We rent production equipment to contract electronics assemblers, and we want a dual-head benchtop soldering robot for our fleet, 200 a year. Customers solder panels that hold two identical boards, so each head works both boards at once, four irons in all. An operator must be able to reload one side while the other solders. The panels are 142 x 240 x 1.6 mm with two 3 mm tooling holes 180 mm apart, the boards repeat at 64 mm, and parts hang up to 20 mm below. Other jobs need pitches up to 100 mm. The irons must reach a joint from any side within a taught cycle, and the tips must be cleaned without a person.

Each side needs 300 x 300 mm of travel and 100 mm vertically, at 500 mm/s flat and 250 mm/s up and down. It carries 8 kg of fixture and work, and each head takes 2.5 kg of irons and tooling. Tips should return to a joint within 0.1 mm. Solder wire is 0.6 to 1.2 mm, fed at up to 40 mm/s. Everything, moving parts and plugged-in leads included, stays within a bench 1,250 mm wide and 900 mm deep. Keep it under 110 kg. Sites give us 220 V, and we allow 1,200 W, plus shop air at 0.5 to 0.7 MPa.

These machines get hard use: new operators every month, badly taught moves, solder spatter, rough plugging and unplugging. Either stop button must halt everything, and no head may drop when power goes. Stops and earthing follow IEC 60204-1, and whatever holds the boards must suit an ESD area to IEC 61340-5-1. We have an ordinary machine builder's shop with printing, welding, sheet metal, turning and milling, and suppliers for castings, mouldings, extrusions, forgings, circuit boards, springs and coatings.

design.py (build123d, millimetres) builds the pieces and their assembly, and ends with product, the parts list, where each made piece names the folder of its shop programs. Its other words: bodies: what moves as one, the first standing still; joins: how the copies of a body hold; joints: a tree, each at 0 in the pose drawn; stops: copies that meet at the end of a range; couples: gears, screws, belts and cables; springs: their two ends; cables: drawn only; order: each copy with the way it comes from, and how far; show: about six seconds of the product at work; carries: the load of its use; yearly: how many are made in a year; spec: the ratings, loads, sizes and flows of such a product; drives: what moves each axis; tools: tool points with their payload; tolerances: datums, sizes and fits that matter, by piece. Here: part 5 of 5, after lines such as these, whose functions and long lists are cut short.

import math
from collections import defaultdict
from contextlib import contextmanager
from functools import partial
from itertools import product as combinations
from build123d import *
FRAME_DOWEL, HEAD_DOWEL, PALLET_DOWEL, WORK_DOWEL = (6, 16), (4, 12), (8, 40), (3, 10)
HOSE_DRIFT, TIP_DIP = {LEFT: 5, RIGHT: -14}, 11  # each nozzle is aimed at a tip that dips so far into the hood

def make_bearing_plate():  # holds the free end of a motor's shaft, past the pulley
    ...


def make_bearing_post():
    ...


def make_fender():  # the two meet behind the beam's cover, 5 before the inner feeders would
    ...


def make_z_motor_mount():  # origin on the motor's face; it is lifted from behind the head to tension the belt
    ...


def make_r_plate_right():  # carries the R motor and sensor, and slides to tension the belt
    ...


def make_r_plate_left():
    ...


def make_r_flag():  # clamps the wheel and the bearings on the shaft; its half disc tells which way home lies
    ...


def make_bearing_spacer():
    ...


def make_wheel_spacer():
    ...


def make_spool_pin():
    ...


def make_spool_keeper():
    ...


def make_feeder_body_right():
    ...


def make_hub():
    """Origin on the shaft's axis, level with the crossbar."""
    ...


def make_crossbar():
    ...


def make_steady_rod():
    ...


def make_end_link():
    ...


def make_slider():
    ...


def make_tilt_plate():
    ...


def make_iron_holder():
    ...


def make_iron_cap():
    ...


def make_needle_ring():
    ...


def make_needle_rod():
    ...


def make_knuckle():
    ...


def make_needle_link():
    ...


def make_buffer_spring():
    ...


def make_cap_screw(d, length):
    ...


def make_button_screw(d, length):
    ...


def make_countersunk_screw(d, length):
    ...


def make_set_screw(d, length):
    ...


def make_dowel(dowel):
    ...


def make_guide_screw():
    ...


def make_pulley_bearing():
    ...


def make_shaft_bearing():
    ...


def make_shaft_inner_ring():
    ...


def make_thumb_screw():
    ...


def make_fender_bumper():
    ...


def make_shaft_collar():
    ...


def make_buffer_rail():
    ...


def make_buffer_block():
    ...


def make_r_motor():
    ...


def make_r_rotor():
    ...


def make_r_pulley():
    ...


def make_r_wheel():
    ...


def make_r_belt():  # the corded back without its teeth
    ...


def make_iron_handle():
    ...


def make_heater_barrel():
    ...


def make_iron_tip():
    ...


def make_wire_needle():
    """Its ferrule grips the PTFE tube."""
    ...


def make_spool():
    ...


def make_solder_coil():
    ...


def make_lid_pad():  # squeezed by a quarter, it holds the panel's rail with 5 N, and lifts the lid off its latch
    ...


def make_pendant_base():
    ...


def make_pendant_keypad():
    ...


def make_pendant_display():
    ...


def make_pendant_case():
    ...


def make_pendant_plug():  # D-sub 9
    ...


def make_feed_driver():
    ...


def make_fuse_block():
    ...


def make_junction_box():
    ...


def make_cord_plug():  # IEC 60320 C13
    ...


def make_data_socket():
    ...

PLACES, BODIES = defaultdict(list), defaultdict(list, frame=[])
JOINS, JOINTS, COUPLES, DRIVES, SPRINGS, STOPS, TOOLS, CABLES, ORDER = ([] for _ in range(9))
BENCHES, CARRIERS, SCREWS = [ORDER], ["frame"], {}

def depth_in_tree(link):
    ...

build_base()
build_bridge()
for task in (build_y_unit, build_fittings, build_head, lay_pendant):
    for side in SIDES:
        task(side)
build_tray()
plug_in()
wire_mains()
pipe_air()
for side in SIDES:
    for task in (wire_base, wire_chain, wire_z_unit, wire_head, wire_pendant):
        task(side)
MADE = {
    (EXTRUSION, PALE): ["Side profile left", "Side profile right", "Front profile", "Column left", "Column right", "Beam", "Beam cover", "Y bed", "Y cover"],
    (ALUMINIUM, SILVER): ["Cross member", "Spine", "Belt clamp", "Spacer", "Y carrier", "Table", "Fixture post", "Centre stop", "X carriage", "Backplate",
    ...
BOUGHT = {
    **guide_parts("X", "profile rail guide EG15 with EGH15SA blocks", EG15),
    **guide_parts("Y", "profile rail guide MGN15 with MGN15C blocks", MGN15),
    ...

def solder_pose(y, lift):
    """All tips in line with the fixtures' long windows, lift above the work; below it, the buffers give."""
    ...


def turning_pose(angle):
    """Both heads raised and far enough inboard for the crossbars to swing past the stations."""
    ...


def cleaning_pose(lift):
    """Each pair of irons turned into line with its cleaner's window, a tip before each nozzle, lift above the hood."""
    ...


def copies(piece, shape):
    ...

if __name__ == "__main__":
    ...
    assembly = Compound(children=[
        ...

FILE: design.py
        *copies("Thumb screw", make_thumb_screw()),  # Thumb screw
        *copies("Spool pin", make_spool_pin()),  # Spool pin
        *copies("Spool keeper", make_spool_keeper()),  # Spool keeper
        *copies("Feeder body right", make_feeder_body_right()),  # Feeder body right
        *copies("Shaft collar", make_shaft_collar()),  # Shaft collar
        *copies("Hub", make_hub()),  # Hub
        *copies("Crossbar", make_crossbar()),  # Crossbar
        *copies("Slider", make_slider()),  # Slider
        *copies("Steady rod", make_steady_rod()),  # Steady rod
        *copies("End link", make_end_link()),  # End link
        *copies("Tilt plate", make_tilt_plate()),  # Tilt plate
        *copies("Buffer rail", make_buffer_rail()),  # Buffer rail
        *copies("Buffer block", make_buffer_block()),  # Buffer block
        *copies("Iron holder", make_iron_holder()),  # Iron holder
        *copies("Buffer spring", make_buffer_spring()),  # Buffer spring
        *copies("Guide screw, thread lock", make_guide_screw()),  # Guide screw, thread lock
        *copies("Iron handle", make_iron_handle()),  # Iron handle
        *copies("Heater barrel", make_heater_barrel()),  # Heater barrel
        *copies("Iron tip", make_iron_tip()),  # Iron tip
        *copies("Needle ring", make_needle_ring()),  # Needle ring
        *copies("Needle rod", make_needle_rod()),  # Needle rod
        *copies("Needle link", make_needle_link()),  # Needle link
        *copies("Knuckle", make_knuckle()),  # Knuckle
        *copies("Wire needle", make_wire_needle()),  # Wire needle
        *copies("Iron cap", make_iron_cap()),  # Iron cap
        *copies("Spool", make_spool()),  # Spool
        *copies("Solder coil", make_solder_coil()),  # Solder coil
        *copies("Pendant base", make_pendant_base()),  # Pendant base
        *copies("Pendant case", make_pendant_case()),  # Pendant case
        *copies("Pendant keypad", make_pendant_keypad()),  # Pendant keypad
        *copies("Pendant display", make_pendant_display()),  # Pendant display
        *copies("Pendant plug", make_pendant_plug()),  # Pendant plug
        *copies("Cord plug", make_cord_plug()),  # Cord plug
        *copies("Head socket", make_data_socket()),  # Head socket
        *copies("R driver", make_feed_driver()),  # R driver
        *copies("Fuse block", make_fuse_block()),  # Fuse block
        *copies("Junction box", make_junction_box()),  # Junction box
        *copies("Lid pad", make_lid_pad()),  # Lid pad
        *copies("Fender", make_fender()),  # Fender
        *copies("Fender bumper", make_fender_bumper()),  # Fender bumper
        *copies("Z motor mount", make_z_motor_mount()),  # Z motor mount
        *copies("Shaft bearing", make_shaft_bearing()),  # Shaft bearing
        *copies("Shaft inner ring", make_shaft_inner_ring()),  # Shaft inner ring
        *copies("Bearing spacer", make_bearing_spacer()),  # Bearing spacer
        *copies("Wheel spacer", make_wheel_spacer()),  # Wheel spacer
        *copies("R plate left", make_r_plate_left()),  # R plate left
        *copies("R plate right", make_r_plate_right()),  # R plate right
        *copies("R motor", make_r_motor()),  # R motor
        *copies("R rotor", make_r_rotor()),  # R rotor
        *copies("R pulley", make_r_pulley()),  # R pulley
        *copies("R wheel", make_r_wheel()),  # R wheel
        *copies("R belt", make_r_belt()),  # R belt
        *copies("R flag", make_r_flag()),  # R flag
        *copies("Bearing plate", make_bearing_plate()),  # Bearing plate
        *copies("Bearing post", make_bearing_post()),  # Bearing post
        *copies("Pulley bearing", make_pulley_bearing()),  # Pulley bearing
        *copies("Dowel 3x10", make_dowel(WORK_DOWEL)),  # Dowel 3x10
        *copies("Dowel 4x12", make_dowel(HEAD_DOWEL)),  # Dowel 4x12
        *copies("Dowel 6x16", make_dowel(FRAME_DOWEL)),  # Dowel 6x16
        *copies("Dowel 8x40", make_dowel(PALLET_DOWEL)),  # Dowel 8x40
        *copies("Button screw M3x5, thread lock", make_button_screw(3, 5)),  # Button screw M3x5, thread lock
        *copies("Button screw M3x6", make_button_screw(3, 6)),  # Button screw M3x6
        *copies("Button screw M3x6, thread lock", make_button_screw(3, 6)),  # Button screw M3x6, thread lock
        *copies("Button screw M3x8", make_button_screw(3, 8)),  # Button screw M3x8
        *copies("Button screw M3x8, thread lock", make_button_screw(3, 8)),  # Button screw M3x8, thread lock
        *copies("Button screw M3x10, thread lock", make_button_screw(3, 10)),  # Button screw M3x10, thread lock
        *copies("Button screw M4x6", make_button_screw(4, 6)),  # Button screw M4x6
        *copies("Button screw M4x8", make_button_screw(4, 8)),  # Button screw M4x8
        *copies("Button screw M4x12, thread lock", make_button_screw(4, 12)),  # Button screw M4x12, thread lock
        *copies("Button screw M4x16, thread lock", make_button_screw(4, 16)),  # Button screw M4x16, thread lock
        *copies("Button screw M4x22, thread lock", make_button_screw(4, 22)),  # Button screw M4x22, thread lock
        *copies("Button screw M5x10", make_button_screw(5, 10)),  # Button screw M5x10
        *copies("Cap screw M3x6", make_cap_screw(3, 6)),  # Cap screw M3x6
        *copies("Cap screw M3x8", make_cap_screw(3, 8)),  # Cap screw M3x8
        *copies("Cap screw M3x10", make_cap_screw(3, 10)),  # Cap screw M3x10
        *copies("Cap screw M3x14", make_cap_screw(3, 14)),  # Cap screw M3x14
        *copies("Cap screw M3x16", make_cap_screw(3, 16)),  # Cap screw M3x16
        *copies("Cap screw M3x30, thread lock", make_cap_screw(3, 30)),  # Cap screw M3x30, thread lock
        *copies("Cap screw M4x8", make_cap_screw(4, 8)),  # Cap screw M4x8
        *copies("Cap screw M4x10, thread lock", make_cap_screw(4, 10)),  # Cap screw M4x10, thread lock
        *copies("Cap screw M4x12", make_cap_screw(4, 12)),  # Cap screw M4x12
        *copies("Cap screw M4x16", make_cap_screw(4, 16)),  # Cap screw M4x16
        *copies("Cap screw M4x20", make_cap_screw(4, 20)),  # Cap screw M4x20
        *copies("Cap screw M4x35", make_cap_screw(4, 35)),  # Cap screw M4x35
        *copies("Cap screw M4x50", make_cap_screw(4, 50)),  # Cap screw M4x50
        *copies("Cap screw M5x12, thread lock", make_cap_screw(5, 12)),  # Cap screw M5x12, thread lock
        *copies("Cap screw M5x16", make_cap_screw(5, 16)),  # Cap screw M5x16
        *copies("Cap screw M5x25, thread lock", make_cap_screw(5, 25)),  # Cap screw M5x25, thread lock
        *copies("Cap screw M5x30, thread lock", make_cap_screw(5, 30)),  # Cap screw M5x30, thread lock
        *copies("Cap screw M5x40", make_cap_screw(5, 40)),  # Cap screw M5x40
        *copies("Cap screw M6x35", make_cap_screw(6, 35)),  # Cap screw M6x35
        *copies("Cap screw M6x40", make_cap_screw(6, 40)),  # Cap screw M6x40
        *copies("Cap screw M8x45", make_cap_screw(8, 45)),  # Cap screw M8x45
        *copies("Countersunk screw M4x10", make_countersunk_screw(4, 10)),  # Countersunk screw M4x10
        *copies("Set screw M3x3, thread lock", make_set_screw(3, 3)),  # Set screw M3x3, thread lock
        *copies("Set screw M3x4, thread lock", make_set_screw(3, 4)),  # Set screw M3x4, thread lock
        *copies("Set screw M3x5, thread lock", make_set_screw(3, 5)),  # Set screw M3x5, thread lock
        *copies("Set screw M3x6", make_set_screw(3, 6)),  # Set screw M3x6
        *copies("Set screw M4x5, thread lock", make_set_screw(4, 5)),  # Set screw M4x5, thread lock
        *copies("Set screw M4x6", make_set_screw(4, 6)),  # Set screw M4x6
        *copies("Set screw M4x16, thread lock", make_set_screw(4, 16)),  # Set screw M4x16, thread lock
    ])

product = {
    "name": "Dual-head benchtop soldering robot",
    "yearly": 200,
    "pieces": {
        **{name: {"folder": name.lower().replace(" ", "_"), "material": material, "finish": finish} for (material, finish), names in MADE.items() for name in names},
        **BOUGHT,
        **SCREWS,
    },
    "bodies": BODIES,
    "joins": JOINS,
    "joints": sorted(JOINTS, key=depth_in_tree),
    "couples": COUPLES,
    "stops": STOPS,
    "springs": SPRINGS,
    "drives": DRIVES,
    "tools": TOOLS,
    "tolerances": {"together": [["Y bed", "Cross member"]]},
    # Supply: 220 V, 6.3 A fused inlet with switch, filter, terminal block. Each station has its own 220 V lead and fuse.
    # Earth: from the inlet to the rear panel's stud and the tray's, and from there to each deck's stud and the frame's screw.
    # Rails, each side: 24 V 14.6 A from its power supply to a fuse block. 10 A: through the safety relay to the six drivers (9 A at most). 1 A: the fan.
    # 2 A: the motion board (0.7 A; 5 V and 3.3 V on the board), which feeds the sensors, and switches air valve and Z brake through contacts of that relay.
    # Either stop button opens that relay: the drives go dead and the brakes close. The boards read it, and put the stations on standby.
    # Y and X motors (2.8 A) and the Z motor (2 A): a DM542 each. R and feed motors (1.5 A): a DM320 each. Step and direction from the board.
    # The Y motor has its own lead, the X motor one up the column. Three cables run through the chain and plug into the head's junction box:
    # Z motor and brake (6 x 0.5 mm2) and the Z and R home sensors (4 x 0.14, screened) up the column, R and feed motors (12 x 0.34) from the rear panel.
    # X home and zone sensors, Y home sensor, buttons, pendant and station data go to their plugs on the board. A serial link joins the two boards.
    # Each plug on a board has a series or pin count of its own, so that no lead fits another's header.
    # Irons (48 V, 200 W, thermocouple): a channel of the station each, by leads through the chain.
    # Air: shop line, filter regulator, manifold, a valve in each cleaner, two jointed hoses.
    "cables": CABLES,
    "order": ORDER,
    "show": [
        {"move": turning_pose(0), "seconds": 0.3},
        {"move": turning_pose(90), "seconds": 0.4},
        {"move": cleaning_pose(60), "seconds": 0.3},
        {"move": cleaning_pose(-TIP_DIP), "seconds": 0.5},
        {"move": cleaning_pose(60), "seconds": 0.5},
        {"move": turning_pose(90), "seconds": 0.3},
        {"move": turning_pose(0), "seconds": 0.4},
        {"move": solder_pose(-105, 40), "seconds": 0.9},
        {"move": solder_pose(-105, 0), "seconds": 0.4},
        {"move": {**solder_pose(-105, -1), **{f"feed {n}": 120 for n in range(1, 5)}}, "seconds": 0.5},
        {"move": solder_pose(-50, -1), "seconds": 0.6},
        {"move": solder_pose(-50, 20), "seconds": 0.2},
        {"move": solder_pose(94, 20), "seconds": 0.6},
        {"move": solder_pose(94, 0), "seconds": 0.2},
        {"move": {**solder_pose(94, -1), **{f"feed {n}": 180 for n in range(1, 5)}}, "seconds": 0.4},
        {"move": solder_pose(94, 20), "seconds": 0.2},
        {"move": {f"{axis}{n}": 0 for axis in "XYZ" for n in (1, 2)}, "seconds": 0.5},
    ],
    "carries": [{"on": [f"Table-{n}"], "newtons": 80} for n in (1, 2)],
    "spec": {"grams": 85000, "volts": 220, "watts": 1200,
             # The heater lies in the tip; barrel and handle are only warmed by it
             "hot": {f"{piece}-{n}": degrees for piece, degrees in (("Iron tip", 380), ("Heater barrel", 200), ("Iron handle", 60)) for n in range(1, 5)}},
}
